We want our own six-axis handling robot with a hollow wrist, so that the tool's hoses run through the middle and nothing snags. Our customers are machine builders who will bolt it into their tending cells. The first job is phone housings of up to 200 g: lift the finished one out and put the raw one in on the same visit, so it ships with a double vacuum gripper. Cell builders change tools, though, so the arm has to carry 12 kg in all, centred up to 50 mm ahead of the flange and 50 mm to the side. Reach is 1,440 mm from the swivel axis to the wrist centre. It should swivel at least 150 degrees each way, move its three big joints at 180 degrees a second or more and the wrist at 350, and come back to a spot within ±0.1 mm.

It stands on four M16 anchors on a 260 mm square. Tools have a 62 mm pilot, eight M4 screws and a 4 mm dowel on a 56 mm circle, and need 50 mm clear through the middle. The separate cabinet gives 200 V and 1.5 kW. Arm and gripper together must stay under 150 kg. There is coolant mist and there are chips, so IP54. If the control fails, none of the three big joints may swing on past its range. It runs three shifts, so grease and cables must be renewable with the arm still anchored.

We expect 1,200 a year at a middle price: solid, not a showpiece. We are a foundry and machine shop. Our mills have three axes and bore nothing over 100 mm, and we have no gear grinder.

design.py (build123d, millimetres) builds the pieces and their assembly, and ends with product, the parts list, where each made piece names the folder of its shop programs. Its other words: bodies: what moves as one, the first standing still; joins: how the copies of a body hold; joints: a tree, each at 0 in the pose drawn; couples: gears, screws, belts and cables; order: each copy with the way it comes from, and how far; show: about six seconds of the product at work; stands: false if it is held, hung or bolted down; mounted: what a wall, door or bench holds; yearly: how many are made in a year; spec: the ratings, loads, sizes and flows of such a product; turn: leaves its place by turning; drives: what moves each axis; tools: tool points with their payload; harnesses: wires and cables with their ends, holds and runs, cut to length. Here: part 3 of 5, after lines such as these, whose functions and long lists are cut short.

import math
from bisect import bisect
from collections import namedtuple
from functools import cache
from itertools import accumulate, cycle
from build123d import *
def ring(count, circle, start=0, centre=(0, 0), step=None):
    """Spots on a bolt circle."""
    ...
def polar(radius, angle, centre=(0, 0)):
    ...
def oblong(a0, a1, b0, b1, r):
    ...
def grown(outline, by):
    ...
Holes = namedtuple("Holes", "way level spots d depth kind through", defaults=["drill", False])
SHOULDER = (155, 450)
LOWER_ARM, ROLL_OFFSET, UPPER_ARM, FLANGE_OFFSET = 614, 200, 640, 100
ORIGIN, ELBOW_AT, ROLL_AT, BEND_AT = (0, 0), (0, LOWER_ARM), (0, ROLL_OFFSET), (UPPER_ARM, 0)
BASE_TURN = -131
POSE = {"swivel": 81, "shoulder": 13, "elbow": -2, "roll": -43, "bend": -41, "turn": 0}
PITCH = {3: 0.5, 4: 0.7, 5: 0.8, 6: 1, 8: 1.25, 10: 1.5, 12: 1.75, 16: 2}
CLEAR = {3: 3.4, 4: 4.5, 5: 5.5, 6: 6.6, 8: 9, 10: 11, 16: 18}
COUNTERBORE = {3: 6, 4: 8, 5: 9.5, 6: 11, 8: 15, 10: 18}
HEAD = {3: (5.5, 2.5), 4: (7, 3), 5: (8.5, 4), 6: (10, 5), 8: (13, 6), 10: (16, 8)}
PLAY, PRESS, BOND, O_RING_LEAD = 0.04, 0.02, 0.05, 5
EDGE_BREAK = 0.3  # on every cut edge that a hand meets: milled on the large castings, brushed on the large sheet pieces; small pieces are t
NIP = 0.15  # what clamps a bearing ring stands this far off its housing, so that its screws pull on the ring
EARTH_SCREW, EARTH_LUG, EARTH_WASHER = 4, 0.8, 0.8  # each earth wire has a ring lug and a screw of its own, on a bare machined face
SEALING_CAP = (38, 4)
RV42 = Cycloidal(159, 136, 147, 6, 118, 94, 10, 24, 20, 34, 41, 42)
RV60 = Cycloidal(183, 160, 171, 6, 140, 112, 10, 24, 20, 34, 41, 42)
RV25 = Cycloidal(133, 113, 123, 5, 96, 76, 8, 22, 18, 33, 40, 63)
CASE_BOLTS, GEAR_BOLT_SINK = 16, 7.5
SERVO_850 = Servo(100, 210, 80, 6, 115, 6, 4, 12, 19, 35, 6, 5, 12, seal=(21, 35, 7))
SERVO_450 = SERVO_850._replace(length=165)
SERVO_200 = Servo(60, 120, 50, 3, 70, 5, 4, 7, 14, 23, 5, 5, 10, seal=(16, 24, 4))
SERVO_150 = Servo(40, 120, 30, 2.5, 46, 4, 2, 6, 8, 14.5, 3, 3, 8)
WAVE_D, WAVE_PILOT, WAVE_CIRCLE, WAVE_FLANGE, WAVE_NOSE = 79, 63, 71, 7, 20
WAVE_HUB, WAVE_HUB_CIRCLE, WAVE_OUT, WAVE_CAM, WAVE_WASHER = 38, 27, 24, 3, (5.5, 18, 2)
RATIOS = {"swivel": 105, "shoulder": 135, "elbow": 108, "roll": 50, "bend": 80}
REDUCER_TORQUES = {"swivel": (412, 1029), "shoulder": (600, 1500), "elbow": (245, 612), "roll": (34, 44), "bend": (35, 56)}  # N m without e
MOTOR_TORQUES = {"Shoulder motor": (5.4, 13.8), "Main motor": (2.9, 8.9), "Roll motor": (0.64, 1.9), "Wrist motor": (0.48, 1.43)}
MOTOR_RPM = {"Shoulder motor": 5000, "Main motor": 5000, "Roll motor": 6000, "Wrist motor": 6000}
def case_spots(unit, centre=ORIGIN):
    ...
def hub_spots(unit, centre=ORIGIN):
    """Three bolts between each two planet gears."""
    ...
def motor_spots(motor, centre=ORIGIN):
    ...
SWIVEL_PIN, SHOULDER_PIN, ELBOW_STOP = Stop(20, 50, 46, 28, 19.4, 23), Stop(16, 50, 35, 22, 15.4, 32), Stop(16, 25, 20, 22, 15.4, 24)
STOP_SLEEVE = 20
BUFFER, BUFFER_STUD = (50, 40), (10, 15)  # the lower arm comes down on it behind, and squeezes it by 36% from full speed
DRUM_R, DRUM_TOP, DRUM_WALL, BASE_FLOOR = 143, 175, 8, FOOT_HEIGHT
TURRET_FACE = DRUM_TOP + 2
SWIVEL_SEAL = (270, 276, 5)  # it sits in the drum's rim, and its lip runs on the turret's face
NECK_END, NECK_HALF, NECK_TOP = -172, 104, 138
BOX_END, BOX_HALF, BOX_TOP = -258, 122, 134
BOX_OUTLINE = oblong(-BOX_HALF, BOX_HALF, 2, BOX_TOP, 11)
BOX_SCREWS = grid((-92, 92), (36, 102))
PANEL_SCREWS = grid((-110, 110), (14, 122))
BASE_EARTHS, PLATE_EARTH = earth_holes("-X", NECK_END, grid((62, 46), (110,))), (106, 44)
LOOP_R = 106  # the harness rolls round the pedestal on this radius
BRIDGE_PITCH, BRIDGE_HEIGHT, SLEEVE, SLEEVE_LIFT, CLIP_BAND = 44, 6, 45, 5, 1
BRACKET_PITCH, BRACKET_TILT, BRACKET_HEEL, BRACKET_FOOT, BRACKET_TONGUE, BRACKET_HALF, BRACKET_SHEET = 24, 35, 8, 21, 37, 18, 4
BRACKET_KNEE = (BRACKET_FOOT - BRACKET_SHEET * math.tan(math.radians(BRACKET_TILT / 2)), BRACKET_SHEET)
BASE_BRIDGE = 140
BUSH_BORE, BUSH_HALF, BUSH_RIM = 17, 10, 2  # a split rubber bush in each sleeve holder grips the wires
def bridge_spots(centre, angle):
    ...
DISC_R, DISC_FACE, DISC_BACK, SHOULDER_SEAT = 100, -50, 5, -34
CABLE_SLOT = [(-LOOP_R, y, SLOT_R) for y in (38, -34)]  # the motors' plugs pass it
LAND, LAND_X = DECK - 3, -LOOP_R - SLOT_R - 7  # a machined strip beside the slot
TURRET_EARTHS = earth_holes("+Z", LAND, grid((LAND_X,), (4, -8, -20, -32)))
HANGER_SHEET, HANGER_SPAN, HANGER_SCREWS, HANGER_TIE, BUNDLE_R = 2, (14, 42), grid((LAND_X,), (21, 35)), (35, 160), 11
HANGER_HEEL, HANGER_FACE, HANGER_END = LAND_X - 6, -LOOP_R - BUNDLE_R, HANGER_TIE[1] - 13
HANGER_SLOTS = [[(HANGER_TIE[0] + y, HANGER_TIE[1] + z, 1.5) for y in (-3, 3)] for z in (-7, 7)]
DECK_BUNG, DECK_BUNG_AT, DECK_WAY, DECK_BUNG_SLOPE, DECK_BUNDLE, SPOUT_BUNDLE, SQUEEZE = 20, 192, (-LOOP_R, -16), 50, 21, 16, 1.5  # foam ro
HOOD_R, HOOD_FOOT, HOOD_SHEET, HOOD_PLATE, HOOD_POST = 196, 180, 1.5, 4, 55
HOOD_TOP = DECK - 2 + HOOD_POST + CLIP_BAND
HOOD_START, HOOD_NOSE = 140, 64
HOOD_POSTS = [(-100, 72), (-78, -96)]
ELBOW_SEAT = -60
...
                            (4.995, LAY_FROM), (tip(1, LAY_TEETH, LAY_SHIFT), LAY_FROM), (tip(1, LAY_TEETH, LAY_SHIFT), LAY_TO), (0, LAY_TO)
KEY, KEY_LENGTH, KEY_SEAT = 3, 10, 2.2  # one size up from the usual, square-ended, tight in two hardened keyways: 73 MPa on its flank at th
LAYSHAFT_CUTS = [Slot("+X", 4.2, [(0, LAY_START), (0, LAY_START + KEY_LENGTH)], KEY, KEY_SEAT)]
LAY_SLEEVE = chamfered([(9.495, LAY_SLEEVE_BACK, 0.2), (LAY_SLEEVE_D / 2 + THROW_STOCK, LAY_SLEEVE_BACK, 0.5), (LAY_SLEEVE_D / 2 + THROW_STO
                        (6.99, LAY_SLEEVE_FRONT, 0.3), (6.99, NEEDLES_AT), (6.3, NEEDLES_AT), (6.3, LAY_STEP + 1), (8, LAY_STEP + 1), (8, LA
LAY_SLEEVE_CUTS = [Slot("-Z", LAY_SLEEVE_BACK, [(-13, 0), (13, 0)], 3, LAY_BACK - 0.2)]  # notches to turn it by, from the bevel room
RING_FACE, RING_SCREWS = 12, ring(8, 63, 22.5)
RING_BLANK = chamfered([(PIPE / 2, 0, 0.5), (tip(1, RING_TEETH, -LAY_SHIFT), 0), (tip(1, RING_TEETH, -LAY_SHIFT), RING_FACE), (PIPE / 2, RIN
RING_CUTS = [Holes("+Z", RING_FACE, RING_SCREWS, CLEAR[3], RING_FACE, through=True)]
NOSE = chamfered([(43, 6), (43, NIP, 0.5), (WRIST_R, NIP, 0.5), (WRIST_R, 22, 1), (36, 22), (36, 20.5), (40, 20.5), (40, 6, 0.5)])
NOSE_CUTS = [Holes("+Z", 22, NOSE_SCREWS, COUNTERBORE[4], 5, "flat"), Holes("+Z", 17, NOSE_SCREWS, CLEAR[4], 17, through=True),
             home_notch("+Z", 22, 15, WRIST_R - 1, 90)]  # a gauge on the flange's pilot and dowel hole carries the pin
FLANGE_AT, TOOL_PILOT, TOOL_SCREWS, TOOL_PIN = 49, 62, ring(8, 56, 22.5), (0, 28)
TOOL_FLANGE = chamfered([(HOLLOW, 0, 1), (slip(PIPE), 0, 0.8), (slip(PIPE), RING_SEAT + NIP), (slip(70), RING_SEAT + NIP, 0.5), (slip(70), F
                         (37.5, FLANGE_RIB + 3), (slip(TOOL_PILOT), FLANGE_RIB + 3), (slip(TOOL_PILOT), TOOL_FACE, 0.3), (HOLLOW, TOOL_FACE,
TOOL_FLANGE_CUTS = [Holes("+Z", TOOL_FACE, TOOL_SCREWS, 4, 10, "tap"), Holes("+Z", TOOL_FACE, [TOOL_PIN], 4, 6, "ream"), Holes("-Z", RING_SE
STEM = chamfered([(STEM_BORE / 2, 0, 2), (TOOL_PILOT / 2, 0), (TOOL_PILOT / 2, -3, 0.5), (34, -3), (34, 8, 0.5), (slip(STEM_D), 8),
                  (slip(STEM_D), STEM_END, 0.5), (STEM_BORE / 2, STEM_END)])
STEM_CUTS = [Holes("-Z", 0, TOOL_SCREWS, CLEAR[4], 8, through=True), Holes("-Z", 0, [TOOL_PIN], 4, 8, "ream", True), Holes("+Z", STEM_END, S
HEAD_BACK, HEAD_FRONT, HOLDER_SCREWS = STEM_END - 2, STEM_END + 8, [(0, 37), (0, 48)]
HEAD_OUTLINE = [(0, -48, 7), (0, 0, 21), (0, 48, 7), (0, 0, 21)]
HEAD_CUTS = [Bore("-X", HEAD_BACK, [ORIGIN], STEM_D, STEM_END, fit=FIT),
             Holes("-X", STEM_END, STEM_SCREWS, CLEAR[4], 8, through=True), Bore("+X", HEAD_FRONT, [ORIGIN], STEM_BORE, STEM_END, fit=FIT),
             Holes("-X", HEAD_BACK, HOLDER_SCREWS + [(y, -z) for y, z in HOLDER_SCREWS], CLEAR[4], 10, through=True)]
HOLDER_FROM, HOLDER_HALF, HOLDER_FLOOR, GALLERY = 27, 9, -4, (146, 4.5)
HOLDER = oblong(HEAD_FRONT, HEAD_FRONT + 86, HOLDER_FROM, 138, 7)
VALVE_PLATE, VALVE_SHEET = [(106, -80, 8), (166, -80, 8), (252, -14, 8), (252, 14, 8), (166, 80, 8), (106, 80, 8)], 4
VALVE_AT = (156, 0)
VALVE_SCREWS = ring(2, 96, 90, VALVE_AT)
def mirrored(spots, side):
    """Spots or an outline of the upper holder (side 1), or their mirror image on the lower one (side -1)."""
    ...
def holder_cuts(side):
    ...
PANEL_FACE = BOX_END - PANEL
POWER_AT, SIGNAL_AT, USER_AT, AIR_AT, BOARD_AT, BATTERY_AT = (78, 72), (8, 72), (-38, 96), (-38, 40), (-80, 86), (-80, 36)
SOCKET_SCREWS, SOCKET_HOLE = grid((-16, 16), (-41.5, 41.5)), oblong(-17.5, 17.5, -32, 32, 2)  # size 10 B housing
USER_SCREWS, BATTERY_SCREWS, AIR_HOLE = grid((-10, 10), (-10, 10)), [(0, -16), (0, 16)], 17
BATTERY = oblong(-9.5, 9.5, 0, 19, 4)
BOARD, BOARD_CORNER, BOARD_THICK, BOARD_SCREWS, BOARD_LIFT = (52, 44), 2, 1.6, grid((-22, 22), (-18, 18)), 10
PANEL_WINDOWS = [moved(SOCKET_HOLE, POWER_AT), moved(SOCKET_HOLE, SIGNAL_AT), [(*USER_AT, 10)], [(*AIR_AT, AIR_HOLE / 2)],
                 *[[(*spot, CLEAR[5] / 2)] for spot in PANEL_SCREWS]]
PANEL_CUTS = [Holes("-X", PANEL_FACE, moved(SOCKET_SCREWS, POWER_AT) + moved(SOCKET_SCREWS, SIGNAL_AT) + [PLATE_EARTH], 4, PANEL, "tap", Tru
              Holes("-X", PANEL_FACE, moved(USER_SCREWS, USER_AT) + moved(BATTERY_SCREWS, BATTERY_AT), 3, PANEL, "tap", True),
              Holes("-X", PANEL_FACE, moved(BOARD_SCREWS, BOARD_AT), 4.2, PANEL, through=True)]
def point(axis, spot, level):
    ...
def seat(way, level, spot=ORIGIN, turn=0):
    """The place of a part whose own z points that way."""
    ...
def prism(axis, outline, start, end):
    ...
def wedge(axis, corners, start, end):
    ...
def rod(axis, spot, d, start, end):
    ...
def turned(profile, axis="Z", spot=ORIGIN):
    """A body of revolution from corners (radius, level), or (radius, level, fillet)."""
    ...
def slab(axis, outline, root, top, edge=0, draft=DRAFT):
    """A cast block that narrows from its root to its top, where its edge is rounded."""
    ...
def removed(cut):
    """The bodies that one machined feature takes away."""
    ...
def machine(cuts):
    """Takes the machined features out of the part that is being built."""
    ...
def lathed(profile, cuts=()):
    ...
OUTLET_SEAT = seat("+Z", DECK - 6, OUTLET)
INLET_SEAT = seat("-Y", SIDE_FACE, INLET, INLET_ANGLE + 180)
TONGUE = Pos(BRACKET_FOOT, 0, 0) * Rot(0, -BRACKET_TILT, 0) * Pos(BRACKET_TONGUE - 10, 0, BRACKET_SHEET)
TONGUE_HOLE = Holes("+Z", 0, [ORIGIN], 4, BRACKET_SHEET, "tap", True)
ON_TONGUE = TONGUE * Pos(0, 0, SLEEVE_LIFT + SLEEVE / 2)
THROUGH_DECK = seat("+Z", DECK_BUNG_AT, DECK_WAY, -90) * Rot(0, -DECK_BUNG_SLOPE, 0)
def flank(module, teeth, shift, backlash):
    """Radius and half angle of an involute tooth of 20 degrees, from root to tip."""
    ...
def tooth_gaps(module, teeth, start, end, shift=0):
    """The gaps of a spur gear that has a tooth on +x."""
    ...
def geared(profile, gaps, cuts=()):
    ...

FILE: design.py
def bevel_gear(teeth, mate, back, hub):
    """A bevel gear with its apex at the origin and a tooth on +x."""
    cone, length = math.atan2(teeth, mate), BEVEL_MODULE * math.hypot(teeth, mate) / 2
    virtual, inner = teeth / math.cos(cone), 1 - BEVEL_FACE / length

    def on_back_cone(height, across=0.0):
        return Vector(length * math.sin(cone) + height * math.cos(cone), across, length * math.cos(cone) - height * math.sin(cone))

    side = [(r * math.cos(math.pi / virtual - half) - BEVEL_MODULE * virtual / 2, r * math.sin(math.pi / virtual - half))
            for r, half in flank(BEVEL_MODULE, virtual, 0, BEVEL_BACKLASH / 2)]
    side.append((1.4 * BEVEL_MODULE, side[-1][1] + 0.3 * BEVEL_MODULE))
    corners = [on_back_cone(h, a) for h, a in side] + [on_back_cone(h, -a) for h, a in side[::-1]]
    gap = Solid.make_loft([Wire.make_polygon([c * f for c in corners]) for f in (inner - 0.05, 1.05)], True)
    crest, heel = on_back_cone(BEVEL_MODULE), on_back_cone(-BEVEL_HEEL)
    return geared([(0, heel.Z * inner), (heel.X * inner, heel.Z * inner), (crest.X * inner, crest.Z * inner), (crest.X, crest.Z), (heel.X, heel.Z),
                   *[(hub / 2, heel.Z + 1.5)] * (heel.Z + 2 < back), (hub / 2, back), (0, back)],
                  [Rot(0, 0, 360 * (k + 0.5) / teeth) * gap for k in range(teeth)])


def make_bevel_pinion():
    """The pinion is one piece with the cross shaft."""
    back, step = CROSS_BEARINGS_AT[0] - SHIM, CROSS_STEP - 0.5
    shaft = turned(chamfered([(0, back), (5.995, back), (5.995, step, 0.3), (3.995, step), (3.995, CROSS_END, 0.3), (0, CROSS_END)]))
    return built([bevel_gear(*BEVEL_TEETH, back, BEVEL_HUBS[0]), shaft, key_bar(SERVO_150.key - 0.02, KEYWAY - 0.2, step, CROSS_END - 0.3)],
                 rods([ORIGIN], 3, CROSS_END - 8, CROSS_END))


def make_bevel_wheel():
    return built([bevel_gear(*BEVEL_TEETH[::-1], LAY_BACK - SHIM, BEVEL_HUBS[1])],
                 [rod("Z", ORIGIN, LAY_BEARING[0], 0, LAY_BACK), key_bar(KEY, KEY_SEAT + KEY + 0.2, 0, LAY_BACK)])


def make_roll_gear():
    return geared(ROLL_GEAR_BLANK, tooth_gaps(ROLL_MODULE, ROLL_GEAR, 0, ROLL_FACE), ROLL_GEAR_CUTS)


def make_roll_pinion():
    return geared(ROLL_PINION_BLANK, tooth_gaps(ROLL_MODULE, ROLL_PINION, 0, ROLL_FACE + 2), ROLL_PINION_CUTS)


def make_ring_gear():
    return geared(RING_BLANK, tooth_gaps(1, RING_TEETH, 0, RING_FACE, -LAY_SHIFT), RING_CUTS)


def make_layshaft():
    return geared(LAYSHAFT_BLANK, [*tooth_gaps(1, LAY_TEETH, LAY_FROM, LAY_TO, LAY_SHIFT), tube(LAY_RELIEF[0], 2 * LAY_STUD, *LAY_RELIEF[1:])], LAYSHAFT_CUTS)


def eccentric(profile, d, gaps, cuts):
    """A turned piece whose largest diameter is ground off centre, toward +y."""
    with BuildPart() as part:
        add(geared(profile, gaps, cuts))
        add(rod("Z", (0, THROW), d, -100, 100), mode=Mode.INTERSECT)
    return part.part


def make_layshaft_sleeve():
    return eccentric(LAY_SLEEVE, LAY_SLEEVE_D - PLAY / 2, [tube(LAY_WAIST, 2 * LAY_SLEEVE_D, *LAY_WAIST_SPAN)], LAY_SLEEVE_CUTS)


def make_roll_eccentric():
    return eccentric(ECCENTRIC, ECCENTRIC_CAM - PLAY / 2, [], ECCENTRIC_CUTS)


def key_bar(width, reach, start, end):
    return wedge("Z", [(0, -width / 2), (reach, -width / 2), (reach, width / 2), (0, width / 2)], start, end)


def pulley(profile, teeth):
    middle = pulley_r(teeth) - GROOVE_DEPTH + GROOVE / 2
    groove = prism("Z", [(middle, 0, GROOVE / 2), (middle + 2, 0, GROOVE / 2)], GROOVE_END, PULLEY_WIDTH + 1)
    mouths = Holes("+Z", PULLEY_WIDTH, ring(teeth, 2 * (pulley_r(teeth) + MOUTH_OUT)), MOUTH, PULLEY_WIDTH - GROOVE_END, "flat")
    return geared(profile, [key_bar(SERVO_150.key, KEYWAY, -5, PULLEY_WIDTH + 1), *[Rot(0, 0, 360 * k / teeth) * groove for k in range(teeth)]], [mouths])


def make_motor_pulley():
    return pulley(MOTOR_PULLEY, MOTOR_TEETH)


def make_bend_pulley():
    return pulley(BEND_PULLEY, BEND_TEETH)


def make_turn_pulley():
    return built([pulley(TURN_PULLEY, TURN_TEETH)], [tube(PULLEY_HUB, PULLEY_RECESS, 0, WEB_AT), rod("Z", ORIGIN, PULLEY_HUB + 1, 0, HUB_AT + NIP)])


def make_roll_shaft():
    return lathed(ROLL_SHAFT, ROLL_SHAFT_CUTS)

def pin_profile(d, length):
    return chamfered([(0, 0), (d / 2, 0, round(d / 10, 1)), (d / 2, length, round(d / 10, 1)), (0, length)])


def stop_profile(stop):
    return pin_profile(stop.pin + PRESS, stop.sunk + stop.proud)


def make_stop_pin():
    return lathed(stop_profile(SWIVEL_PIN))


def make_shoulder_stop_pin():
    return lathed(stop_profile(SHOULDER_PIN))


def make_guide_pipe():
    return lathed(GUIDE_PIPE, GUIDE_PIPE_CUTS)


def make_seal_sleeve():
    return lathed(SEAL_SLEEVE)


def make_roll_retainer():
    return lathed(RETAINER, RETAINER_CUTS)


def make_motor_adapter():
    return lathed(ADAPTER, ADAPTER_CUTS)


def make_cartridge():
    return lathed(CARTRIDGE, CARTRIDGE_CUTS)


def make_seal_collar():
    return lathed(SEAL_COLLAR)


def make_wrist_nose():
    return lathed(NOSE, NOSE_CUTS)


def make_tool_flange():
    return lathed(TOOL_FLANGE, TOOL_FLANGE_CUTS)


def make_gripper_stem():
    return lathed(STEM, STEM_CUTS)


# ---------------------------------------------------------------- plates and sheet metal

def rounds(spots, d):
    return [[(*spot, d / 2)] for spot in spots]


def plate(axis, outline, start, end, windows=(), cuts=()):
    with BuildPart() as part:
        add(prism(axis, outline, start, end))
        for window in windows:
            add(prism(axis, window, start, end), mode=Mode.SUBTRACT)
        machine(cuts)
    return part.part


def cut_edges(part, thickness):
    """The square edges along both sides of a sheet piece's outline."""
    sides = {}
    for face in part.faces():
        for edge in face.edges():
            sides.setdefault(edge, []).append(face.normal_at(edge @ 0.5))
    return [edge for edge, normals in sides.items() if abs(normals[0].dot(normals[-1])) < 0.1 and not edge.is_closed and abs(edge.length - thickness) > 0.01]


def make_gear_cover():
    return plate("X", GEAR_COVER_OUTLINE, COVER_BACK, BARREL_BACK, cuts=GEAR_COVER_CUTS)


def make_gripper_head():
    return plate("X", HEAD_OUTLINE, HEAD_BACK, HEAD_FRONT, cuts=HEAD_CUTS)


def holder(side):
    return plate("Y", mirrored(HOLDER, side), -HOLDER_HALF, HOLDER_HALF, cuts=holder_cuts(side))


def make_upper_holder():
    return holder(1)


def make_lower_holder():
    return holder(-1)


def make_connector_plate():
    return plate("X", BOX_OUTLINE, PANEL_FACE, BOX_END, PANEL_WINDOWS, PANEL_CUTS)


VALVE_PLATE_CUTS = [Holes("+Z", VALVE_SHEET, VALVE_SCREWS, 4, VALVE_SHEET, "tap", True)]
MOTOR_PLATE_OUTLINE = grown(PLATE_PAD, -1.5)
# One plate serves both cheeks, and each motor takes two of its four holes. The slots tension the belt.
MOTOR_PLATE_WINDOWS = [*rounds([ORIGIN], SERVO_150.pilot + 0.3), *rounds(ring(4, SERVO_150.circle, 45), CLEAR[4]),
                       *[[(*spot, CLEAR[4] / 2) for spot in ring(2, 3, 0, screw)] for screw in PLATE_SCREWS]]


def make_valve_plate():
    return plate("Z", VALVE_PLATE, 0, VALVE_SHEET, rounds(PAD_SCREWS, CLEAR[6]), VALVE_PLATE_CUTS)


def make_motor_plate():
    return plate("Z", MOTOR_PLATE_OUTLINE, 0, MOTOR_PLATE, MOTOR_PLATE_WINDOWS)


def cap_windows(cap):
    return rounds([ORIGIN], 16) + rounds(cap_spots(cap), CLEAR[4])


def make_shoulder_cap():
    return plate("Z", [(0, 0, SHOULDER_CAP / 2)], 0, CAP_SHEET, cap_windows(SHOULDER_CAP))


def make_elbow_cap():
    return plate("Z", [(0, 0, ELBOW_CAP / 2)], 0, CAP_SHEET, cap_windows(ELBOW_CAP))


def make_cover_gasket():
    with BuildPart() as part:
        add(prism("Z", grown(CHEEK, 0.7), 0, GASKET))
        with BuildPart(mode=Mode.SUBTRACT):
            add(prism("Z", grown(CHEEK, -CHEEK_RIM), 0, GASKET))
            add(rods(COVER_SCREWS, 11, 0, GASKET), mode=Mode.SUBTRACT)
        add(rods(COVER_SCREWS, GASKET_HOLE, 0, GASKET), mode=Mode.SUBTRACT)
    return part.part


def make_pulley_disc():
    return plate("Z", [(0, 0, PULLEY_DISC[0] / 2)], 0, PULLEY_DISC[1], rounds([ORIGIN], CLEAR[3]))


def make_backup_board():
    return plate("Z", oblong(-BOARD[0] / 2, BOARD[0] / 2, -BOARD[1] / 2, BOARD[1] / 2, BOARD_CORNER), 0, BOARD_THICK, rounds(BOARD_SCREWS, 3.2))


def make_sleeve_bracket():
    t = BRACKET_SHEET
    with BuildPart() as part:
        with BuildSketch(Plane.XZ) as side:
            end, knee = polar(BRACKET_TONGUE, BRACKET_TILT, (BRACKET_FOOT, 0)), BRACKET_KNEE
            Polygon((-BRACKET_HEEL, 0), (BRACKET_FOOT, 0), end, polar(t, BRACKET_TILT + 90, end), knee, (-BRACKET_HEEL, t), align=None)
            fillet(side.vertices().sort_by_distance((BRACKET_FOOT, 0))[0], 2 * t)
            fillet(side.vertices().sort_by_distance(knee)[0], t)
        extrude(amount=BRACKET_HALF, both=True)
        machine([Holes("+Z", t, ring(2, BRACKET_PITCH, 90), CLEAR[4], t, through=True)])
        add([TONGUE * hole for hole in removed(TONGUE_HOLE)], mode=Mode.SUBTRACT)
    return part.part


def make_loop_hanger():
    t = HANGER_SHEET
    inner, outer = (HANGER_FACE - t, LAND), (HANGER_FACE, LAND + t)
    with BuildPart() as part:
        with BuildSketch(Plane.XZ.offset(-HANGER_SPAN[1])) as side:
            Polygon((HANGER_HEEL, LAND), inner, (HANGER_FACE - t, HANGER_END), (HANGER_FACE, HANGER_END), outer, (HANGER_HEEL, LAND + t), align=None)
            fillet(side.vertices().sort_by_distance(outer)[0], 2 * t)
            fillet(side.vertices().sort_by_distance(inner)[0], t)
        extrude(amount=HANGER_SPAN[1] - HANGER_SPAN[0])
        add([prism("X", slot, HANGER_FACE - t, HANGER_FACE) for slot in HANGER_SLOTS], mode=Mode.SUBTRACT)
        machine([Holes("+Z", LAND + t, HANGER_SCREWS, CLEAR[4], t, through=True)])
    return part.part


def make_deck_bung():
    """Closed-cell foam that fills the turret's cable slot; x runs along the harness. It is slit to go round it"""
    with BuildPart() as part:
        add(THROUGH_DECK.inverse() * prism("Z", grown(CABLE_SLOT, SQUEEZE), DECK_BUNG_AT - DECK_BUNG / 2, DECK_BUNG_AT + DECK_BUNG / 2))
        add(rod("X", ORIGIN, DECK_BUNDLE, -50, 50), mode=Mode.SUBTRACT)
        notch = oblong(HANGER_HEEL, HANGER_FACE, *HANGER_SPAN, 2 * SQUEEZE)
        add(THROUGH_DECK.inverse() * prism("Z", grown(notch, -SQUEEZE), HANGER_END, LAND), mode=Mode.SUBTRACT)
    return part.part


def make_spout_bung():
    """Closed-cell foam that straddles the sleeve bracket and fills the elbow cover's spout; x runs along the harness. It is slit to go round it"""
    r, front, back = SLEEVE / 2 + 4 + SQUEEZE, -8.5, -44
    with BuildPart() as part:
        add(prism("X", [(0, 0, r), (0, -150, r + 4)], back, front))
        split(bisect_by=Plane(ON_TONGUE.inverse()))
        add(turned([(0, front), (SPOUT_BUNDLE / 2, front), (SPOUT_BUNDLE / 2, front - 10), (18, back), (0, back)], "X"), mode=Mode.SUBTRACT)
        bracket = [(-BRACKET_HEEL, -1), (2 * BRACKET_TONGUE, -1), polar(BRACKET_TONGUE, BRACKET_TILT, BRACKET_KNEE), BRACKET_KNEE, (-BRACKET_HEEL, BRACKET_SHEET)]
        add(ON_TONGUE.inverse() * wedge("Y", bracket, SQUEEZE - BRACKET_HALF, BRACKET_HALF - SQUEEZE), mode=Mode.SUBTRACT)
    return part.part


def hem(end, way):
    """An end of the harness cover's lid, folded back outside so that the sleeve bends over a round edge."""
    t, half = DUCT_SHEET, HEM_WIDTH / 2
    fold = [(DUCT_LID - 1.5 * t, end - way * k, 1.5 * t) for k in (-t, 2 * HEM)]
    with BuildPart() as part:
        add(prism("X", fold, DUCT_X - half, DUCT_X + half))
        add(prism("X", grown(fold, -t), DUCT_X - half, DUCT_X + half), mode=Mode.SUBTRACT)
        split(bisect_by=Plane((0, 0, end + way * (t - HEM)), z_dir=(0, 0, way)))
    return part.part


def make_harness_cover():
    t = DUCT_SHEET
    knee, toe, span = DUCT_LID + 2 * t + LEG_LAND, DUCT_LID - t + DUCT_LEG, (DUCT_FROM - LEG_SLANT, DUCT_TO + LEG_SLANT)
    with BuildPart() as part:
        add(prism("Z", oblong(DUCT_X - DUCT_HALF, DUCT_X + DUCT_HALF, DUCT_LID - t, 0, 3 * t), *span))
        add(prism("Z", oblong(DUCT_X - DUCT_HALF + t, DUCT_X + DUCT_HALF - t, DUCT_LID, 0, 2 * t), *span), mode=Mode.SUBTRACT)
        side = [(DUCT_LID - 2 * t, DUCT_FROM), (knee, DUCT_FROM), (toe, span[0]), (toe, span[1]), (knee, DUCT_TO), (DUCT_LID - 2 * t, DUCT_TO)]
        add(wedge("X", side, DUCT_X - 2 * DUCT_HALF, DUCT_X + 2 * DUCT_HALF), mode=Mode.INTERSECT)
        add([hem(DUCT_FROM, -1), hem(DUCT_TO, 1)])
        chamfer(cut_edges(part.part, t), EDGE_BREAK)
        machine([Holes("-Y", DUCT_LID - t, DUCT_SCREWS, CLEAR[4], t, through=True)])
    return part.part


HOOD_EDGE = [(-48, -math.sqrt(HOOD_R ** 2 - 48 ** 2)), (-48, -108), (-90, -44), (-90, 44), (-80, 92)]
HOOD_NOSE_SHAPE = [(0, HOOD_FOOT), (HOOD_NOSE - 24, HOOD_FOOT), (HOOD_NOSE, HOOD_FOOT + 42), (HOOD_NOSE - 40, HOOD_TOP), (0, HOOD_TOP)]


def make_hood_top():
    with BuildPart() as part:
        with BuildSketch():
            with BuildLine():
                Polyline(*HOOD_EDGE, polar(HOOD_R, HOOD_START))
                ThreePointArc(polar(HOOD_R, HOOD_START), (-HOOD_R, 0), HOOD_EDGE[0])
            make_face()
            with Locations(*HOOD_POSTS):
                Circle(CLEAR[6] / 2, mode=Mode.SUBTRACT)
        extrude(amount=HOOD_PLATE)
        chamfer(cut_edges(part.part, HOOD_PLATE), EDGE_BREAK)
    return part.part


def make_hood_skirt():
    with BuildPart() as part:
        with BuildSketch(Plane.YZ):
            with Locations((-HOOD_R, HOOD_FOOT)):
                Rectangle(HOOD_SHEET, HOOD_TOP - HOOD_FOOT, align=Align.MIN)
        revolve(axis=Axis((0, 0, 0), (0, 0, -1)), revolution_arc=270 - HOOD_START)
        add(wedge("Y", HOOD_NOSE_SHAPE, -HOOD_R, HOOD_SHEET - HOOD_R))
        chamfer(cut_edges(part.part, HOOD_SHEET), EDGE_BREAK)
    return part.part


# ---------------------------------------------------------------- bought drive units

def tube(bore, d, start, end):
    return turned([(bore / 2, start), (d / 2, start), (d / 2, end), (bore / 2, end)])


def built(adds, cuts=()):
    with BuildPart() as part:
        for body in adds:
            add(body)
        if cuts:
            add(list(cuts), mode=Mode.SUBTRACT)
    return part.part


def rods(spots, d, start, end):
    return [rod("Z", spot, d, start, end) for spot in spots]


def crank_spots(unit):
    return ring(3, unit.hub / 2 + 2)


def post_spots(unit):
    return ring(3, 0.66 * unit.hub, 60)


def make_reducer_case(unit):
    """The pin ring of a two-stage cycloidal reducer. z = 0 is its mounting face, and the output lies toward +z."""
    r, bore = slip(unit.pilot), unit.pilot / 2 - 5
    shell = turned(chamfered([(bore, -unit.back), (r, -unit.back, 1), (r, -8), (r - 1.6, -8), (r - 1.6, -5.3), (r, -5.3), (r, 0), (unit.d / 2, 0),
                              (unit.d / 2, unit.flange, 0.5), (r, unit.flange), (r, unit.nose, 1), (bore, unit.nose), (bore, 12), (bore - 3, 12),
                              (bore - 3, -10), (bore, -10)]))
    return built([shell, rods(ring(40, 2 * bore - 6), 4.5, -9.5, 11.5)], rods(case_spots(unit), CLEAR[unit.bolt], -1, unit.flange + 1))


def make_reducer_carrier(unit):
    journal, centre = (unit.hub - 10 - PLAY) / 2, unit.hub / 7
    rear = turned([(centre, -unit.back), (journal + 2, -unit.back), (journal + 2, -20), (journal, -20), (journal, -10), (centre, -10)])
    front = turned(chamfered([(centre, 12), (journal, 12), (journal, 22), (slip(unit.hub), 22), (slip(unit.hub), unit.out, 0.5), (centre, unit.out)]))
    return built([rear, rods(post_spots(unit), 0.2 * unit.hub, -11, 13), front],
                 [*rods(crank_spots(unit), 12, -unit.back, unit.out), *rods(crank_spots(unit), unit.hub / 2 - 12, unit.out - 11, unit.out + 1),
                  *rods(hub_spots(unit), unit.hub_bolt, unit.out - 20, unit.out + 1)])


def make_cycloid_disc(unit):
    d = unit.pilot - 21
    return built([tube(unit.hub / 3.5 + 2, d, 0, 10)],
                 [*rods(ring(39, d + 1), 5.5, -1, 11), *rods(post_spots(unit), 0.2 * unit.hub + 4, -1, 11), *rods(crank_spots(unit), 16, -1, 11)])


def make_reducer_crank(unit):
    planet = unit.hub / 4 - 7.2
    return lathed([(0, -unit.back), (6, -unit.back), (6, -10), (8, -10), (8, 12), (6, 12), (6, unit.out - 10), (planet, unit.out - 10),
                   (planet, unit.out - 2), (0, unit.out - 2)])


def make_input_gear(unit):
    start, shaft = 8 - unit.motor, SERVO_850.shaft
    end = SERVO_850.shaft_length - unit.motor
    return built([turned([(0, start), (15, start), (15, end + 4), (7, end + 6), (7, unit.out - 10), (8, unit.out - 10), (8, unit.out - 2), (0, unit.out - 2)])],
                 [rod("Z", ORIGIN, shaft + PLAY, start, end), key_bar(SERVO_850.key + PLAY, shaft / 2 + 2.8, start, end),
                  rod("Z", ORIGIN, CLEAR[5], start, unit.out), rod("Z", ORIGIN, COUNTERBORE[5], unit.out - GEAR_BOLT_SINK, unit.out)])


def make_wave_case(back):
    """Circular spline and outer race of a size 17 strain wave unit; back is the bore on its input side."""
    r = slip(WAVE_PILOT)
    shell = turned(chamfered([(0, -9), (slip(50), -9, 0.3), (slip(50), -WAVE_FLANGE), (WAVE_D / 2, -WAVE_FLANGE), (WAVE_D / 2, 0), (r, 0),
                              (r, WAVE_NOSE, 0.5), (25, WAVE_NOSE), (25, 18), (28, 15), (25, 12), (25, 9.5), (22, 9.5), (22, -4), (0, -4)]))
    return built([shell], [*rods(ring(6, WAVE_CIRCLE, 30), CLEAR[4], -8, 1), rod("Z", ORIGIN, back, -10, -3)])


def make_flexspline():
    r = slip(50)
    return built([turned(chamfered([(21.2, -3), (21.8, -3), (21.8, 10), (r, 10), (r, 12), (r + 3, 15), (r, 18), (r, WAVE_NOSE), (slip(WAVE_HUB), WAVE_NOSE),
                                    (slip(WAVE_HUB), WAVE_OUT, 0.3), (0, WAVE_OUT), (0, 10.5), (21.2, 10.5)]))],
                 rods(ring(6, WAVE_HUB_CIRCLE), 5, WAVE_OUT - 11, WAVE_OUT + 1))


def make_wave_generator(own_shaft):
    """On a motor's shaft, its hub reaches back to the shaft's shoulder, and an end screw clamps it there."""
    back = -11 if own_shaft else SERVO_200.pilot_length + 1.5 - WAVE_FLANGE - ADAPTER_LENGTH
    hub = [(slip(20), back), (slip(20), -3.95), (12, -3.95)] if own_shaft else [(12, back)]
    cam = turned([(0, back), *hub, (12, -WAVE_CAM), (21.1, -WAVE_CAM), (21.1, WAVE_CAM), (0, WAVE_CAM)])
    if not own_shaft:
        return built([cam], [rod("Z", ORIGIN, SERVO_200.shaft + 0.01, back, WAVE_CAM), key_bar(SERVO_200.key, SERVO_200.shaft / 2 + 2.3, back, WAVE_CAM)])
    return built([cam, rod("Z", ORIGIN, 7.99, -20.5, -10), key_bar(2.98, KEYWAY - 0.2, -20, -12)], [rod("Z", ORIGIN, 3, -21, -12.5)])


def motor_stack(motor):
    """Where housing and brake end, and the size of the rotor's bearings."""
    return -round(0.6 * motor.length), -round(0.83 * motor.length), 2 * motor.shaft + 2, motor.shaft // 2 + 2


def octagon(motor, start, end):
    return wedge("Z", ring(8, (motor.side - 3) / math.cos(math.pi / 8), 22.5), start, end)


def make_motor_housing(motor):
    """z = 0 is the motor's flange, and its shaft points to +z."""
    rear, _, bearing, width = motor_stack(motor)
    half, large = motor.side / 2, motor.side > 60
    grooves = [Rot(0, 0, 45 * k) * rod("Z", (half - 1, y), 5, rear + 8, -motor.flange - 8) for k in range(8) for y in (-8, 8)]
    return built([prism("Z", oblong(-half, half, -half, half, 0.08 * motor.side), -motor.flange, 0), octagon(motor, rear, -1),
                  turned(chamfered([(0, 0), (slip(motor.pilot), 0), (slip(motor.pilot), motor.pilot_length, 0.5), (0, motor.pilot_length)]))],
                 [turned([(0, rear - 1), (bearing / 2, rear - 1), (bearing / 2, rear + width), (0.41 * motor.side, rear + width), (0.41 * motor.side, -width - 2),
                          (bearing / 2, -width - 2), (bearing / 2, -2), (motor.shaft / 2 + 1.5, -2), (motor.shaft / 2 + 1.5, 9), (0, 9)]),
                  *rods(motor_spots(motor), CLEAR[motor.bolt] if motor.bolts == 4 else motor.bolt, -motor.flange, 0),
                  *([rod("Z", ORIGIN, motor.seal[1], motor.pilot_length - motor.seal[2], motor.pilot_length)] if motor.seal else []),
                  *([*grooves, tube(motor.pilot - PLAY - 3.2, motor.pilot + 1, 1.6, 4.3)] if large else [])])


def make_motor_stator(motor):
    rear, _, _, width = motor_stack(motor)
    start, end, s = rear + width + 1, -width - 3, motor.side
    return lathed([(0.27 * s, start), (0.38 * s, start), (0.38 * s, start + 8), (0.41 * s, start + 8), (0.41 * s, end - 8), (0.38 * s, end - 8), (0.38 * s, end),
                   (0.27 * s, end), (0.27 * s, end - 8), (0.24 * s, end - 8), (0.24 * s, start + 8), (0.27 * s, start + 8)])


def make_motor_rotor(motor):
    rear, brake, _, width = motor_stack(motor)
    d = motor.shaft
    return built([rod("Z", ORIGIN, d - 0.01, brake - 7, motor.shaft_length), rod("Z", ORIGIN, d + 3, rear + width, -width - 2),
                  rod("Z", ORIGIN, 0.48 * motor.side - 1, rear + width + 9, -width - 11), rod("Z", ORIGIN, d + 2, -2, motor.pilot_length + 1.5),
                  rod("Z", ORIGIN, 0.6 * motor.side, rear - 6, rear - 3), rod("Z", ORIGIN, 0.45 * motor.side, brake - 7, brake - 6),
                  key_bar(motor.key - 0.02, d / 2 + 0.4 * motor.key, motor.pilot_length + 4, motor.shaft_length - 0.5)],
                 rods([ORIGIN], motor.tap, motor.shaft_length - motor.tap_depth, motor.shaft_length))


def make_motor_bearing(motor):
    return make_ring(motor.shaft + 0.03, *motor_stack(motor)[2:])


def motor_sockets(motor):
    """Mouths of the power and the encoder socket: on the side, or on the end of a wrist motor."""
    rear, brake = motor_stack(motor)[:2]
    if motor is SERVO_150:
        return [seat("-Z", -motor.length, (0, y)) for y in (-7, 7)]
    return [seat("+X", motor.side / 2 + 8, (0, (rear + brake) / 2)), seat("+X", 0.38 * motor.side + 10, (0, brake - 9))]


def make_motor_brake(motor):
    rear, brake = motor_stack(motor)[:2]
    socket = [motor_sockets(motor)[0] * rod("Z", ORIGIN, 20, -12, 0)] * (motor is not SERVO_150)
    return built([octagon(motor, brake, rear), *socket], [rod("Z", ORIGIN, 0.7 * motor.side, rear - 6.2, rear), rod("Z", ORIGIN, motor.shaft + 2, brake, rear)])


def make_motor_encoder(motor):
    brake, r = motor_stack(motor)[1], 0.38 * motor.side
    socket = [motor_sockets(motor)[1] * rod("Z", ORIGIN, 14, -13, 0)] * (motor is not SERVO_150)
    return built([turned([(0, brake), (r, brake), (r - 1, -motor.length, 0.08 * motor.side), (0, -motor.length)]), *socket],
                 [rod("Z", ORIGIN, 0.55 * motor.side, brake - 9, brake)])


# ---------------------------------------------------------------- standard parts

def hexagon(flats, start, end):
    return wedge("Z", ring(6, flats / math.cos(math.pi / 6)), start, end)


@cache
def cap_screw(d, length):
    head, key = HEAD[d]
    return built([turned(chamfered([(0, -length), (d / 2, -length, 0.4), (d / 2, 0), (head / 2, 0), (head / 2, d, d / 12), (0, d)]))], [hexagon(key, 0.45 * d, d)])


@cache
def button_screw(d, length):
    return built([turned([(0, -length), (d / 2, -length), (d / 2, 0), (0.95 * d, 0), (0.95 * d, 0.08 * d), (0.72 * d, 0.38 * d), (0.4 * d, 0.55 * d), (0, 0.55 * d)])],
                 [hexagon(0.62 * d, 0.2 * d, d)])


def make_earth_screw(length):
    """z = 0 is the face of its captive serrated washer."""
    return built([Pos(0, 0, EARTH_WASHER) * cap_screw(EARTH_SCREW, length), rod("Z", ORIGIN, 2 * EARTH_SCREW, 0, EARTH_WASHER)])


def make_plug_screw(d, length):
    return built([rod("Z", ORIGIN, d, -length, 0)], [hexagon(d / 2, -length / 2, 0)])


def make_ring(bore, d, width):
    return built([tube(bore, d, 0, width)])


def make_race(size, outer):
    """One ring of a rolling bearing; the inner one carries the row of balls or rollers."""
    bore, d, width = size
    parting, ridge, half = bore / 2 + 0.17 * (d - bore), 0.1 * min(d - bore, bore), width / 2
    gap, rim, land = (0.03, d / 2, d / 2 - 0.17 * (d - bore)) if outer else (0, bore / 2, parting)
    return lathed([(rim, 0), (land, 0), (parting + gap, 1), (parting + gap, half - ridge), (parting + ridge + gap, half), (parting + gap, half + ridge),
                   (parting + gap, width - 1), (land, width), (rim, width)])


def make_lip_seal(shaft, d, width):
    r = shaft / 2
    return lathed([(r + 0.8, 0), (d / 2, 0), (d / 2, width), (d / 2 - 1.2, width), (d / 2 - 1.2, 1.2), (r + 1.8, 1.2), (r + 1.8, width - 1), (r + 0.6, width - 1),
                   (r - 0.45, width - 2)])


def make_swivel_seal():
    (r, rim), lip = (d / 2 for d in SWIVEL_SEAL[:2]), TURRET_FACE - DRUM_TOP + 0.3
    return lathed([(r, -SWIVEL_SEAL[2]), (rim, -SWIVEL_SEAL[2]), (rim, -0.4), (rim - 0.6, -0.2), (rim + 1.6, lip - 0.8), (rim + 0.6, lip), (r, 0)])


def make_breather():
    return built([hexagon(14, 0, 4), rod("Z", ORIGIN, 12, 0, 6), rod("Z", ORIGIN, 8, -6, 0)], rods([ORIGIN], 4, -6, 3))


def make_sealing_cap():
    r, width = SEALING_CAP[0] / 2 + 0.1, SEALING_CAP[1]
    return lathed([(0, 0), (r, 0), (r, width), (r - 1.5, width), (r - 1.5, 1.5), (0, 1.5)])


def make_o_ring(seat_d):
    with BuildPart() as part:
        Torus(slip(seat_d) - 0.6, 1)
    return part.part


def make_belt(motor, teeth):
    path = [(*motor, pulley_r(MOTOR_TEETH)), (*BEND_AT, pulley_r(teeth))]
    return plate("Y", grown(path, BELT_BACK), -BELT_WIDTH / 2, BELT_WIDTH / 2, [path])


def make_pin(d, length):
    return lathed(pin_profile(d, length))


def make_key():
    return built([key_bar(KEY, KEY, 0, KEY_LENGTH)])


def make_bevel_nut():
    return built([hexagon(8, 0, 4.7)], [rod("Z", ORIGIN, LAY_STUD, 0, 5)])


def make_stop_buffer():
    (d, height), (stud, length) = BUFFER, BUFFER_STUD
    return lathed([(0, -length), (stud / 2, -length), (stud / 2, 0), (d / 2, 0), (d / 2, height, 3), (0, height)])


def make_nipple():
    return built([hexagon(7, 0, 3), turned([(0, -5.5), (3, -5.5), (3, 3), (2.2, 5), (3.2, 7), (2, 9.5), (0, 9.5)])])


def make_grommet(hole, bore):
    r = hole / 2
    return lathed([(bore / 2, -7), (r, -7), (r, 0), (r + 1.5, 0), (r + 1.5, 2.5, 1), (bore / 2, 2.5)])


def clip_eye(bore):
    return bore / 2 + 8, bore / 2 + CLIP_BAND


def make_p_clip(bore):
    eye = clip_eye(bore)
    return built([prism("Z", oblong(-6, eye[0] - 1, -6, 6, 2), 0, CLIP_BAND), rod("Y", eye, bore + 2 * CLIP_BAND - 0.1, -5.5, 5.5)],
                 [rod("Y", eye, bore, -7, 7), rod("Z", ORIGIN, CLEAR[6], -1, 2)])


def make_sleeve_holder():
    middle = (0, SLEEVE_LIFT + SLEEVE / 2)
    return built([prism("Z", oblong(-8, 8, -11, 11, 2), 0, 6), rod("X", middle, SLEEVE + 4, -7, 7)],
                 [rod("X", middle, SLEEVE, -9, 9), rod("Z", ORIGIN, CLEAR[4], -1, 2), rod("Z", ORIGIN, 9, 2, SLEEVE + 9)])


def make_cable_bush():
    r, neck = SLEEVE / 2, BUSH_HALF - BUSH_RIM
    half = [(r + 0.2, neck), (r + 1.5, neck), (r + 1.5, BUSH_HALF), (BUSH_BORE / 2, BUSH_HALF, 3)]
    return lathed(half + mirrored(half, -1))


def make_tie_mount():
    return built([prism("Z", oblong(-28, 28, -7, 7, 6), 0, 1.8), prism("Z", oblong(-12, 12, -7, 7, 1), 0, BRIDGE_HEIGHT)],
                 [prism("Z", oblong(-4.5, 4.5, -9, 9, 1), 0, 2), *rods(bridge_spots(ORIGIN, 0), CLEAR[4], 0, 2)])


def make_hood_post():
    return built([hexagon(10, 0, HOOD_POST), rod("Z", ORIGIN, 6, -8, 0)], [rod("Z", ORIGIN, 6, HOOD_POST - 12, HOOD_POST)])


def make_standoff():
    return built([tube(3, 4.2, 0, BOARD_LIFT)])


def socket_lever():
    """One of the two stirrups that lock a hood down on its housing."""
    side = [(14, 16, 6), (50, 36, 4), (50, 44, 4), (18, 36, 5)]
    return built([prism("X", side, 23, 25.5), prism("X", side, -25.5, -23), prism("X", [(51, 36, 2.5), (51, 44, 2.5)], -24, 24), rod("X", side[0], 7, -28.5, 28.5)])


def make_panel_socket():
    return built([prism("Z", oblong(-21.5, 21.5, -46.5, 46.5, 4), 0, 4), prism("Z", oblong(-21, 21, -36.5, 36.5, 5), 0, 27), prism("Z", grown(SOCKET_HOLE, -0.5), -14, 0),
                  *[Rot(0, 0, turn) * socket_lever() for turn in (0, 180)]], rods(SOCKET_SCREWS, CLEAR[4], 0, 4))


def make_hood_plug():
    return built([slab("Z", oblong(-21.5, 21.5, -36.5, 36.5, 8), 0, 52, 5), hexagon(24, 50, 58), rod("Z", ORIGIN, 22, 50, 66)])


def make_user_socket():
    return built([prism("Z", oblong(-13.5, 13.5, -13.5, 13.5, 3), 0, 3), rod("Z", ORIGIN, 19.6, -12, 0), rod("Z", ORIGIN, 22, 0, 22)],
                 [*rods(USER_SCREWS, CLEAR[3], 0, 3), rod("Z", ORIGIN, 18, 12, 22)])


def make_air_inlet():
    """Bulkhead union with a 3/8 inch port."""
    return built([hexagon(22, 0, 18), rod("Z", ORIGIN, 16, -18, 0)], [rod("Z", ORIGIN, 15, 6, 18), rod("Z", ORIGIN, 6, -18, 6)])


def make_union_nut():
    return built([hexagon(21, 0, 5)], [rod("Z", ORIGIN, 16, 0, 5)])

def make_battery():
    return plate("X", BATTERY, -26, 26)


def make_battery_saddle():
    return built([prism("X", oblong(-11.5, 11.5, 0, 21, 2), -10, 10), prism("Z", oblong(-10, 10, -20, 20, 3), 0, 3)],
                 [prism("X", oblong(-9.5, 9.5, -9, 19, 4), -11, 11), *rods(BATTERY_SCREWS, CLEAR[3], 0, 3)])


def make_valve_unit():
    return built([prism("Z", oblong(-18, 18, -54, 54, 3), 0, 4), prism("Z", oblong(-18, 18, -42, 42, 2), 0, 36),
                  *[prism("Z", oblong(-16, 16, y - 8, y + 8, 2), 0, 48) for y in (-10, 10)]], rods(ring(2, 96, 90), CLEAR[4], 0, 4))


def make_elbow_fitting():
    return built([rod("Z", ORIGIN, 5, -4, 0), hexagon(8, 0, 9), rod("X", (0, 14), 13, -18, 6)], [rod("Z", ORIGIN, 2.5, -4, 14), rod("X", (0, 14), 5, -18, 2)])


def make_suction_cup():
    return lathed([(1, -4.5), (2.5, -4.5), (2.5, 0), (5, 0), (5, 4), (11, 8), (11, 9), (4, 5.5), (1, 5.5)])


# ---------------------------------------------------------------- frames of the links, and seats of the drives

BASE = Rot(0, 0, BASE_TURN)
TURRET = BASE * Rot(0, 0, POSE["swivel"])
LOWER = TURRET * Pos(point("Y", SHOULDER, 0)) * Rot(0, POSE["shoulder"], 0)
ELBOW = LOWER * Pos(0, 0, LOWER_ARM) * Rot(0, -POSE["elbow"], 0)
UPPER = ELBOW * Pos(0, 0, ROLL_OFFSET) * Rot(POSE["roll"], 0, 0)
WRIST = UPPER * Pos(UPPER_ARM, 0, 0) * Rot(0, POSE["bend"], 0)
SPINDLE = WRIST * Rot(POSE["turn"], 0, 0)
FLANGE = SPINDLE * Pos(FLANGE_OFFSET, 0, 0)


def meshing(turn, teeth, toward, mate):
    """The turn that sets a gear's teeth into the gaps of the one that it drives."""
    return toward + 180 - (180 - (toward - turn) * teeth) / mate


def up(z, turn=0):
    return Pos(0, 0, z) * Rot(0, 0, turn)


MainAxis = namedtuple("MainAxis", "name unit motor case_body case carrier_body carrier sockets")
SWIVEL_AXIS = MainAxis("swivel", RV42, SERVO_450, "turret", TURRET * seat("-Z", TURRET_FACE), "base", BASE * seat("-Z", TURRET_FACE), 180)
SHOULDER_AXIS = MainAxis("shoulder", RV60, SERVO_850, "turret", TURRET * seat("-Y", SHOULDER_SEAT, SHOULDER), "lower arm", LOWER * seat("-Y", SHOULDER_SEAT), 180)
ELBOW_AXIS = MainAxis("elbow", RV25, SERVO_450, "elbow housing", ELBOW * seat("-Y", ELBOW_SEAT), "lower arm", LOWER * seat("-Y", ELBOW_SEAT, ELBOW_AT), 90)
MAIN_AXES = (SWIVEL_AXIS, SHOULDER_AXIS, ELBOW_AXIS)
ROLL_UNIT, BEND_UNIT = ELBOW * seat("+X", COVER_BACK, ROLL_DRIVE), UPPER * seat("-Y", BEND_SEAT, BEND_AT)
ROLL_OUTPUT = ROLL_UNIT * up(0, meshing(POSE["roll"], ROLL_GEAR, ROLL_DRIVE_ANGLE, ROLL_PINION))
MOTOR_SEATS = {**{axis.name: axis.case * up(-axis.unit.motor, axis.sockets) for axis in MAIN_AXES}, "roll": ROLL_UNIT * up(-WAVE_FLANGE - ADAPTER_LENGTH),
               "bend": UPPER * seat("+Y", CHEEK_FLOOR, BEND_MOTOR), "turn": UPPER * seat("-Y", -CHEEK_FLOOR, TURN_MOTOR)}
MOTOR_BODIES = {**{axis.name: axis.case_body for axis in MAIN_AXES}, "roll": "elbow housing", "bend": "upper arm", "turn": "upper arm"}
BARREL, ROLL_LINE, DRUM, TURN_LINE, TOOL_LINE = (ELBOW * seat("+X", 0, ROLL_AT), *(frame * seat("+X", 0) for frame in (UPPER, WRIST, SPINDLE, FLANGE)))
LAY_LINE = WRIST * seat("+X", 0, LAYSHAFT, meshing(POSE["turn"], RING_TEETH, 180, LAY_TEETH) % (360 / LAY_TEETH))
CROSS_LINE = WRIST * seat("-Y", -APEX, turn=180)
BEND_PULLEY_SEAT = UPPER * seat("+Y", PULLEY_AT, BEND_AT)
POWER_SEAT, SIGNAL_SEAT, USER_SEAT, AIR_SEAT = (BASE * seat("-X", PANEL_FACE, spot, 180) for spot in (POWER_AT, SIGNAL_AT, USER_AT, AIR_AT))
BOARD_SEAT, BATTERY_SEAT = BASE * seat("+X", PANEL_FACE + BOARD_LIFT, BOARD_AT), BASE * seat("+X", BOX_END, BATTERY_AT)
VALVE_SEAT = ELBOW * seat("+Z", PAD_TOP + VALVE_SHEET, VALVE_AT)
TIE_SEAT = BASE * seat("+Z", BASE_FLOOR, polar(LOOP_R, BASE_BRIDGE), BASE_BRIDGE + 90)
# Each link's earth screws, named after the wire that they take; a seat's x is the way in which that wire leaves.
EARTH_WIRES = {"base": ("base in", "base out"), "turret": ("turret in", "L", "S", "turret out"), "lower arm": ("lower arm in", "lower arm out"),
               "elbow housing": ("R", "elbow out", "U", "elbow in"), "upper arm": ("upper arm in", "B", "T")}
EARTHS = {}
for body, frame, holes, turns in (("base", BASE, BASE_EARTHS, [90]), ("turret", TURRET, TURRET_EARTHS, [180]), ("lower arm", LOWER, DUCT_EARTHS, [-90, 90]),
                                  ("elbow housing", ELBOW, ELBOW_EARTHS, [0]), ("upper arm", UPPER, CHEEK_EARTHS, [0])):
    for wire, spot, turn in zip(EARTH_WIRES[body], holes.spots, cycle(turns)):
        EARTHS[f"{wire} earth"] = body, frame * seat(holes.way, holes.level, spot, turn)
CLIPS = {"Harness clip": (18, "turret", TURRET * seat("-Z", HOOD_TOP, HOOD_POSTS[1], 130)),
         "Motor lead clip": (16, "turret", TURRET * seat("-Z", HOOD_TOP, HOOD_POSTS[0], 205)),
         "Wrist lead clip": (9, "elbow housing", ELBOW * seat("-Y", CLIP_FACE, CLIP_SPOT, 180))}
BRACKET_SEATS = [("turret", TURRET * OUTLET_SEAT), ("elbow housing", ELBOW * INLET_SEAT)]

# ---------------------------------------------------------------- parts list: what each piece is, and on which body and where its copies sit

BLUE, STEEL, BLACKENED, ALUMINIUM, RUBBER = "#1f3f9e paint", "steel", "blackened steel", "aluminium", "black rubber"
# The A356 links go out to a heat treater for T6 between foundry and mill, and the spur wheels for nitriding, as the shop has no furnace for either
IRON, A356, AL6061, DC01, C45, CRMO = "ductile iron", "aluminium A356", "aluminium 6061-T6", "steel DC01", "steel C45", "alloy steel 42CrMo4"
AL5052, S235, CASE_STEEL, FOAM = "aluminium 5052-H32", "mild steel S235", "case-hardening steel 16MnCr5", "foam"
PIECES, PLACES = {}, {}


def on(body, frame, spots=(ORIGIN,), z=0, way="+Z"):
    return [(body, frame * seat(way, z, spot)) for spot in spots]


def each(seats, spots=(ORIGIN,), z=0, way="+Z"):
    return [place for body, frame in seats for place in on(body, frame, spots, z, way)]


def made(name, material, finish, places):
    PIECES[name], PLACES[name] = {"folder": name.lower().replace(" ", "_"), "material": material, "finish": finish}, places


def bought(name, what, places, **more):
    PIECES[name], PLACES[name] = {"bought": what, **more}, places


def threads(spots, d, start, end, male=False, pitch=None):
    return [{"male": male, "d": d, "pitch": pitch or PITCH[d], "from": [*spot, start], "to": [*spot, end]} for spot in spots]


def reducer(axis, size, grams):
    name, unit = f"{axis.name.title()} reducer", axis.unit
    what = f"two-stage cycloidal reducer size {size}, 1:{RATIOS[axis.name]}, {REDUCER_TORQUES[axis.name][0]} N m"
    cases, carriers = [(axis.case_body, axis.case)], [(axis.carrier_body, axis.carrier)]
    for part, share, places in (("case", 0.27, cases), ("carrier", 0.36, carriers), ("disc", 0.085, each(carriers, z=-9.5) + each(carriers, z=1.5)),
                                ("crank", 0.027, each(carriers, crank_spots(unit))), ("bearing", 0.04, each(cases, z=-20) + each(cases, z=12)),
                                ("input gear", 160 / grams, [(f"{axis.name} rotor", axis.case * up(0, axis.sockets))])):
        bought(f"{name} {part}", what, places, finish=BLACKENED if part == "case" else STEEL, material="steel", grams=round(share * grams))
    PIECES[f"{name} carrier"]["threads"] = threads(hub_spots(unit), unit.hub_bolt, unit.out, unit.out - 20)
    bought(f"{name} seal", what, each(cases, z=25), finish=RUBBER, material="rubber NBR", grams=25)
    bought(f"{name} O-ring", f"ORING {unit.pilot - 3}x2", each(cases, z=-6.65), finish=RUBBER, material="rubber NBR")


def servo(name, watts, joints, grams):
    motor, seats = MOTORS[name], [(MOTOR_BODIES[joint], MOTOR_SEATS[joint]) for joint in joints]
    what = f"AC servo motor 200 V {watts} W {MOTOR_TORQUES[name][0]} N m, wound for {MOTOR_RPM[name]} rpm, with 24 V brake and absolute encoder"
    if motor.seal:
        what += ", shaft with oil seal"
        bought(f"{name} seal", what, each(seats, z=motor.pilot_length - motor.seal[2]), finish=RUBBER, material="rubber NBR", grams=round(0.001 * grams))
    for part, share, finish in (("housing", 0.2, "black paint"), ("stator", 0.37, "copper"), ("brake", 0.19, "black paint"), ("encoder", 0.04, "black plastic")):
        bought(f"{name} {part}", what, seats, finish=finish, grams=round(share * grams))
    bought(f"{name} rotor", what, [(f"{joint} rotor", MOTOR_SEATS[joint]) for joint in joints], finish=STEEL, grams=round(0.18 * grams),
           threads=threads([ORIGIN], motor.tap, motor.shaft_length, motor.shaft_length - motor.tap_depth))
    rear, _, _, width = motor_stack(motor)
    bought(f"{name} bearing", what, each(seats, z=rear) + each(seats, z=-width - 2), finish=STEEL, grams=round(0.01 * grams))


def bearing(name, what, inner, outer, frames, grams=None):
    for part, body in (("inner ring", inner), ("outer ring", outer)):
        bought(f"{name} {part}", what, [(body, frame) for frame in frames], **({"finish": STEEL, "material": "steel", "grams": grams / 2} if grams else {}))


def stop_sleeve(name, stop, grams):
    bought(f"{name} sleeve", f"polyurethane bush 90 Shore A, {stop.bore} x {stop.sleeve} x {STOP_SLEEVE}",
           each(PLACES[f"{name} pin"], z=stop.sunk + stop.proud - STOP_SLEEVE), finish=RUBBER, grams=grams)


def earth_screws(name, seats):
    length = EARTH_LENGTHS[name]
    bought(name, f"socket screw M{EARTH_SCREW} x {length} with captive serrated washer", each(seats, z=EARTH_LUG), finish="zinc steel", material="steel", grams=1.8,
           threads=threads([ORIGIN], EARTH_SCREW, 0, EARTH_WASHER - length, True))


def lip_seal(name, size, places):
    bought(name, "radial lip seal NBR {} x {} x {}".format(*size), places, finish=RUBBER, material="rubber NBR", grams=round(size[1] * size[2] / 30))


MOTORS = {"Shoulder motor": SERVO_850, "Main motor": SERVO_450, "Roll motor": SERVO_200, "Wrist motor": SERVO_150}
SEALS = {"Roll seal": (100, 120, 12), "Pipe seal": (PIPE, 72, 8), "Wrist seal": (PIPE, 63, 5), "Flange seal": (TOOL_PILOT, 80, 8)}
EARTH_LENGTHS = {"Earth screw": 8, "Plate earth screw": 5}
MAIN_MOTORS = [(MOTOR_BODIES[axis.name], MOTOR_SEATS[axis.name]) for axis in MAIN_AXES]
WRIST_MOTORS = [("upper arm", MOTOR_SEATS[joint]) for joint in ("bend", "turn")]
PULLEYS = [*[(f"{joint} rotor", MOTOR_SEATS[joint] * up(PULLEY_AT - CHEEK_FLOOR)) for joint in ("bend", "turn")],
           ("bend input", BEND_PULLEY_SEAT), ("cross shaft", CROSS_LINE * up(PULLEY_AT - APEX))]
PANEL_SOCKETS = [("base", POWER_SEAT), ("base", SIGNAL_SEAT)]

made("Base", IRON, BLUE, on("base", BASE))
made("Connector box", A356, BLUE, on("base", BASE))
made("Connector plate", S235, BLUE, on("base", BASE))
made("Backup board", "FR4", "green plastic", on("base", BOARD_SEAT))
bought("Box screw", "ISO4762 M6x16", on("base", BASE, BOX_SCREWS, NECK_END - 7, "-X"))
# The earth screws are tightened on their ring terminals, on bare metal, when the harness is laid
earth_screws("Earth screw", EARTHS.values())
earth_screws("Plate earth screw", on("base", BASE, [PLATE_EARTH], BOX_END, "+X"))
bought("Panel screw", "ISO4762 M5x12", on("base", BASE, PANEL_SCREWS, PANEL_FACE, "-X"))
POWER_CONNECTOR = "modular heavy-duty connector size 10 B, 250 V, 3 poles of 40 A, 20 of 16 A, 4 of 10 A, and a leading earth"
SIGNAL_CONNECTOR = "heavy-duty connector size 10 B, 42 poles, 250 V 10 A"
for socket, plug, what, place in (("Power socket", "Power plug", POWER_CONNECTOR, PANEL_SOCKETS[:1]), ("Panel socket", "Cable plug", SIGNAL_CONNECTOR, PANEL_SOCKETS[1:])):
    bought(socket, what, place, finish="dark grey paint", grams=160)
    bought(plug, what, each(place, z=27), finish="dark grey paint", grams=210)
bought("Socket screw", "ISO4762 M4x8", each(PANEL_SOCKETS, SOCKET_SCREWS, 4))
bought("User socket", "M23 flange socket, 19 poles", on("base", USER_SEAT), finish="chrome", grams=45)
bought("User socket screw", "ISO4762 M3x8", on("base", USER_SEAT, USER_SCREWS, 3))
bought("Air inlet", "bulkhead union 3/8 inch to 8 mm tube", on("base", AIR_SEAT), finish="chrome", material="brass", grams=60, threads=threads([ORIGIN], 16, 0, -18, True, 1))
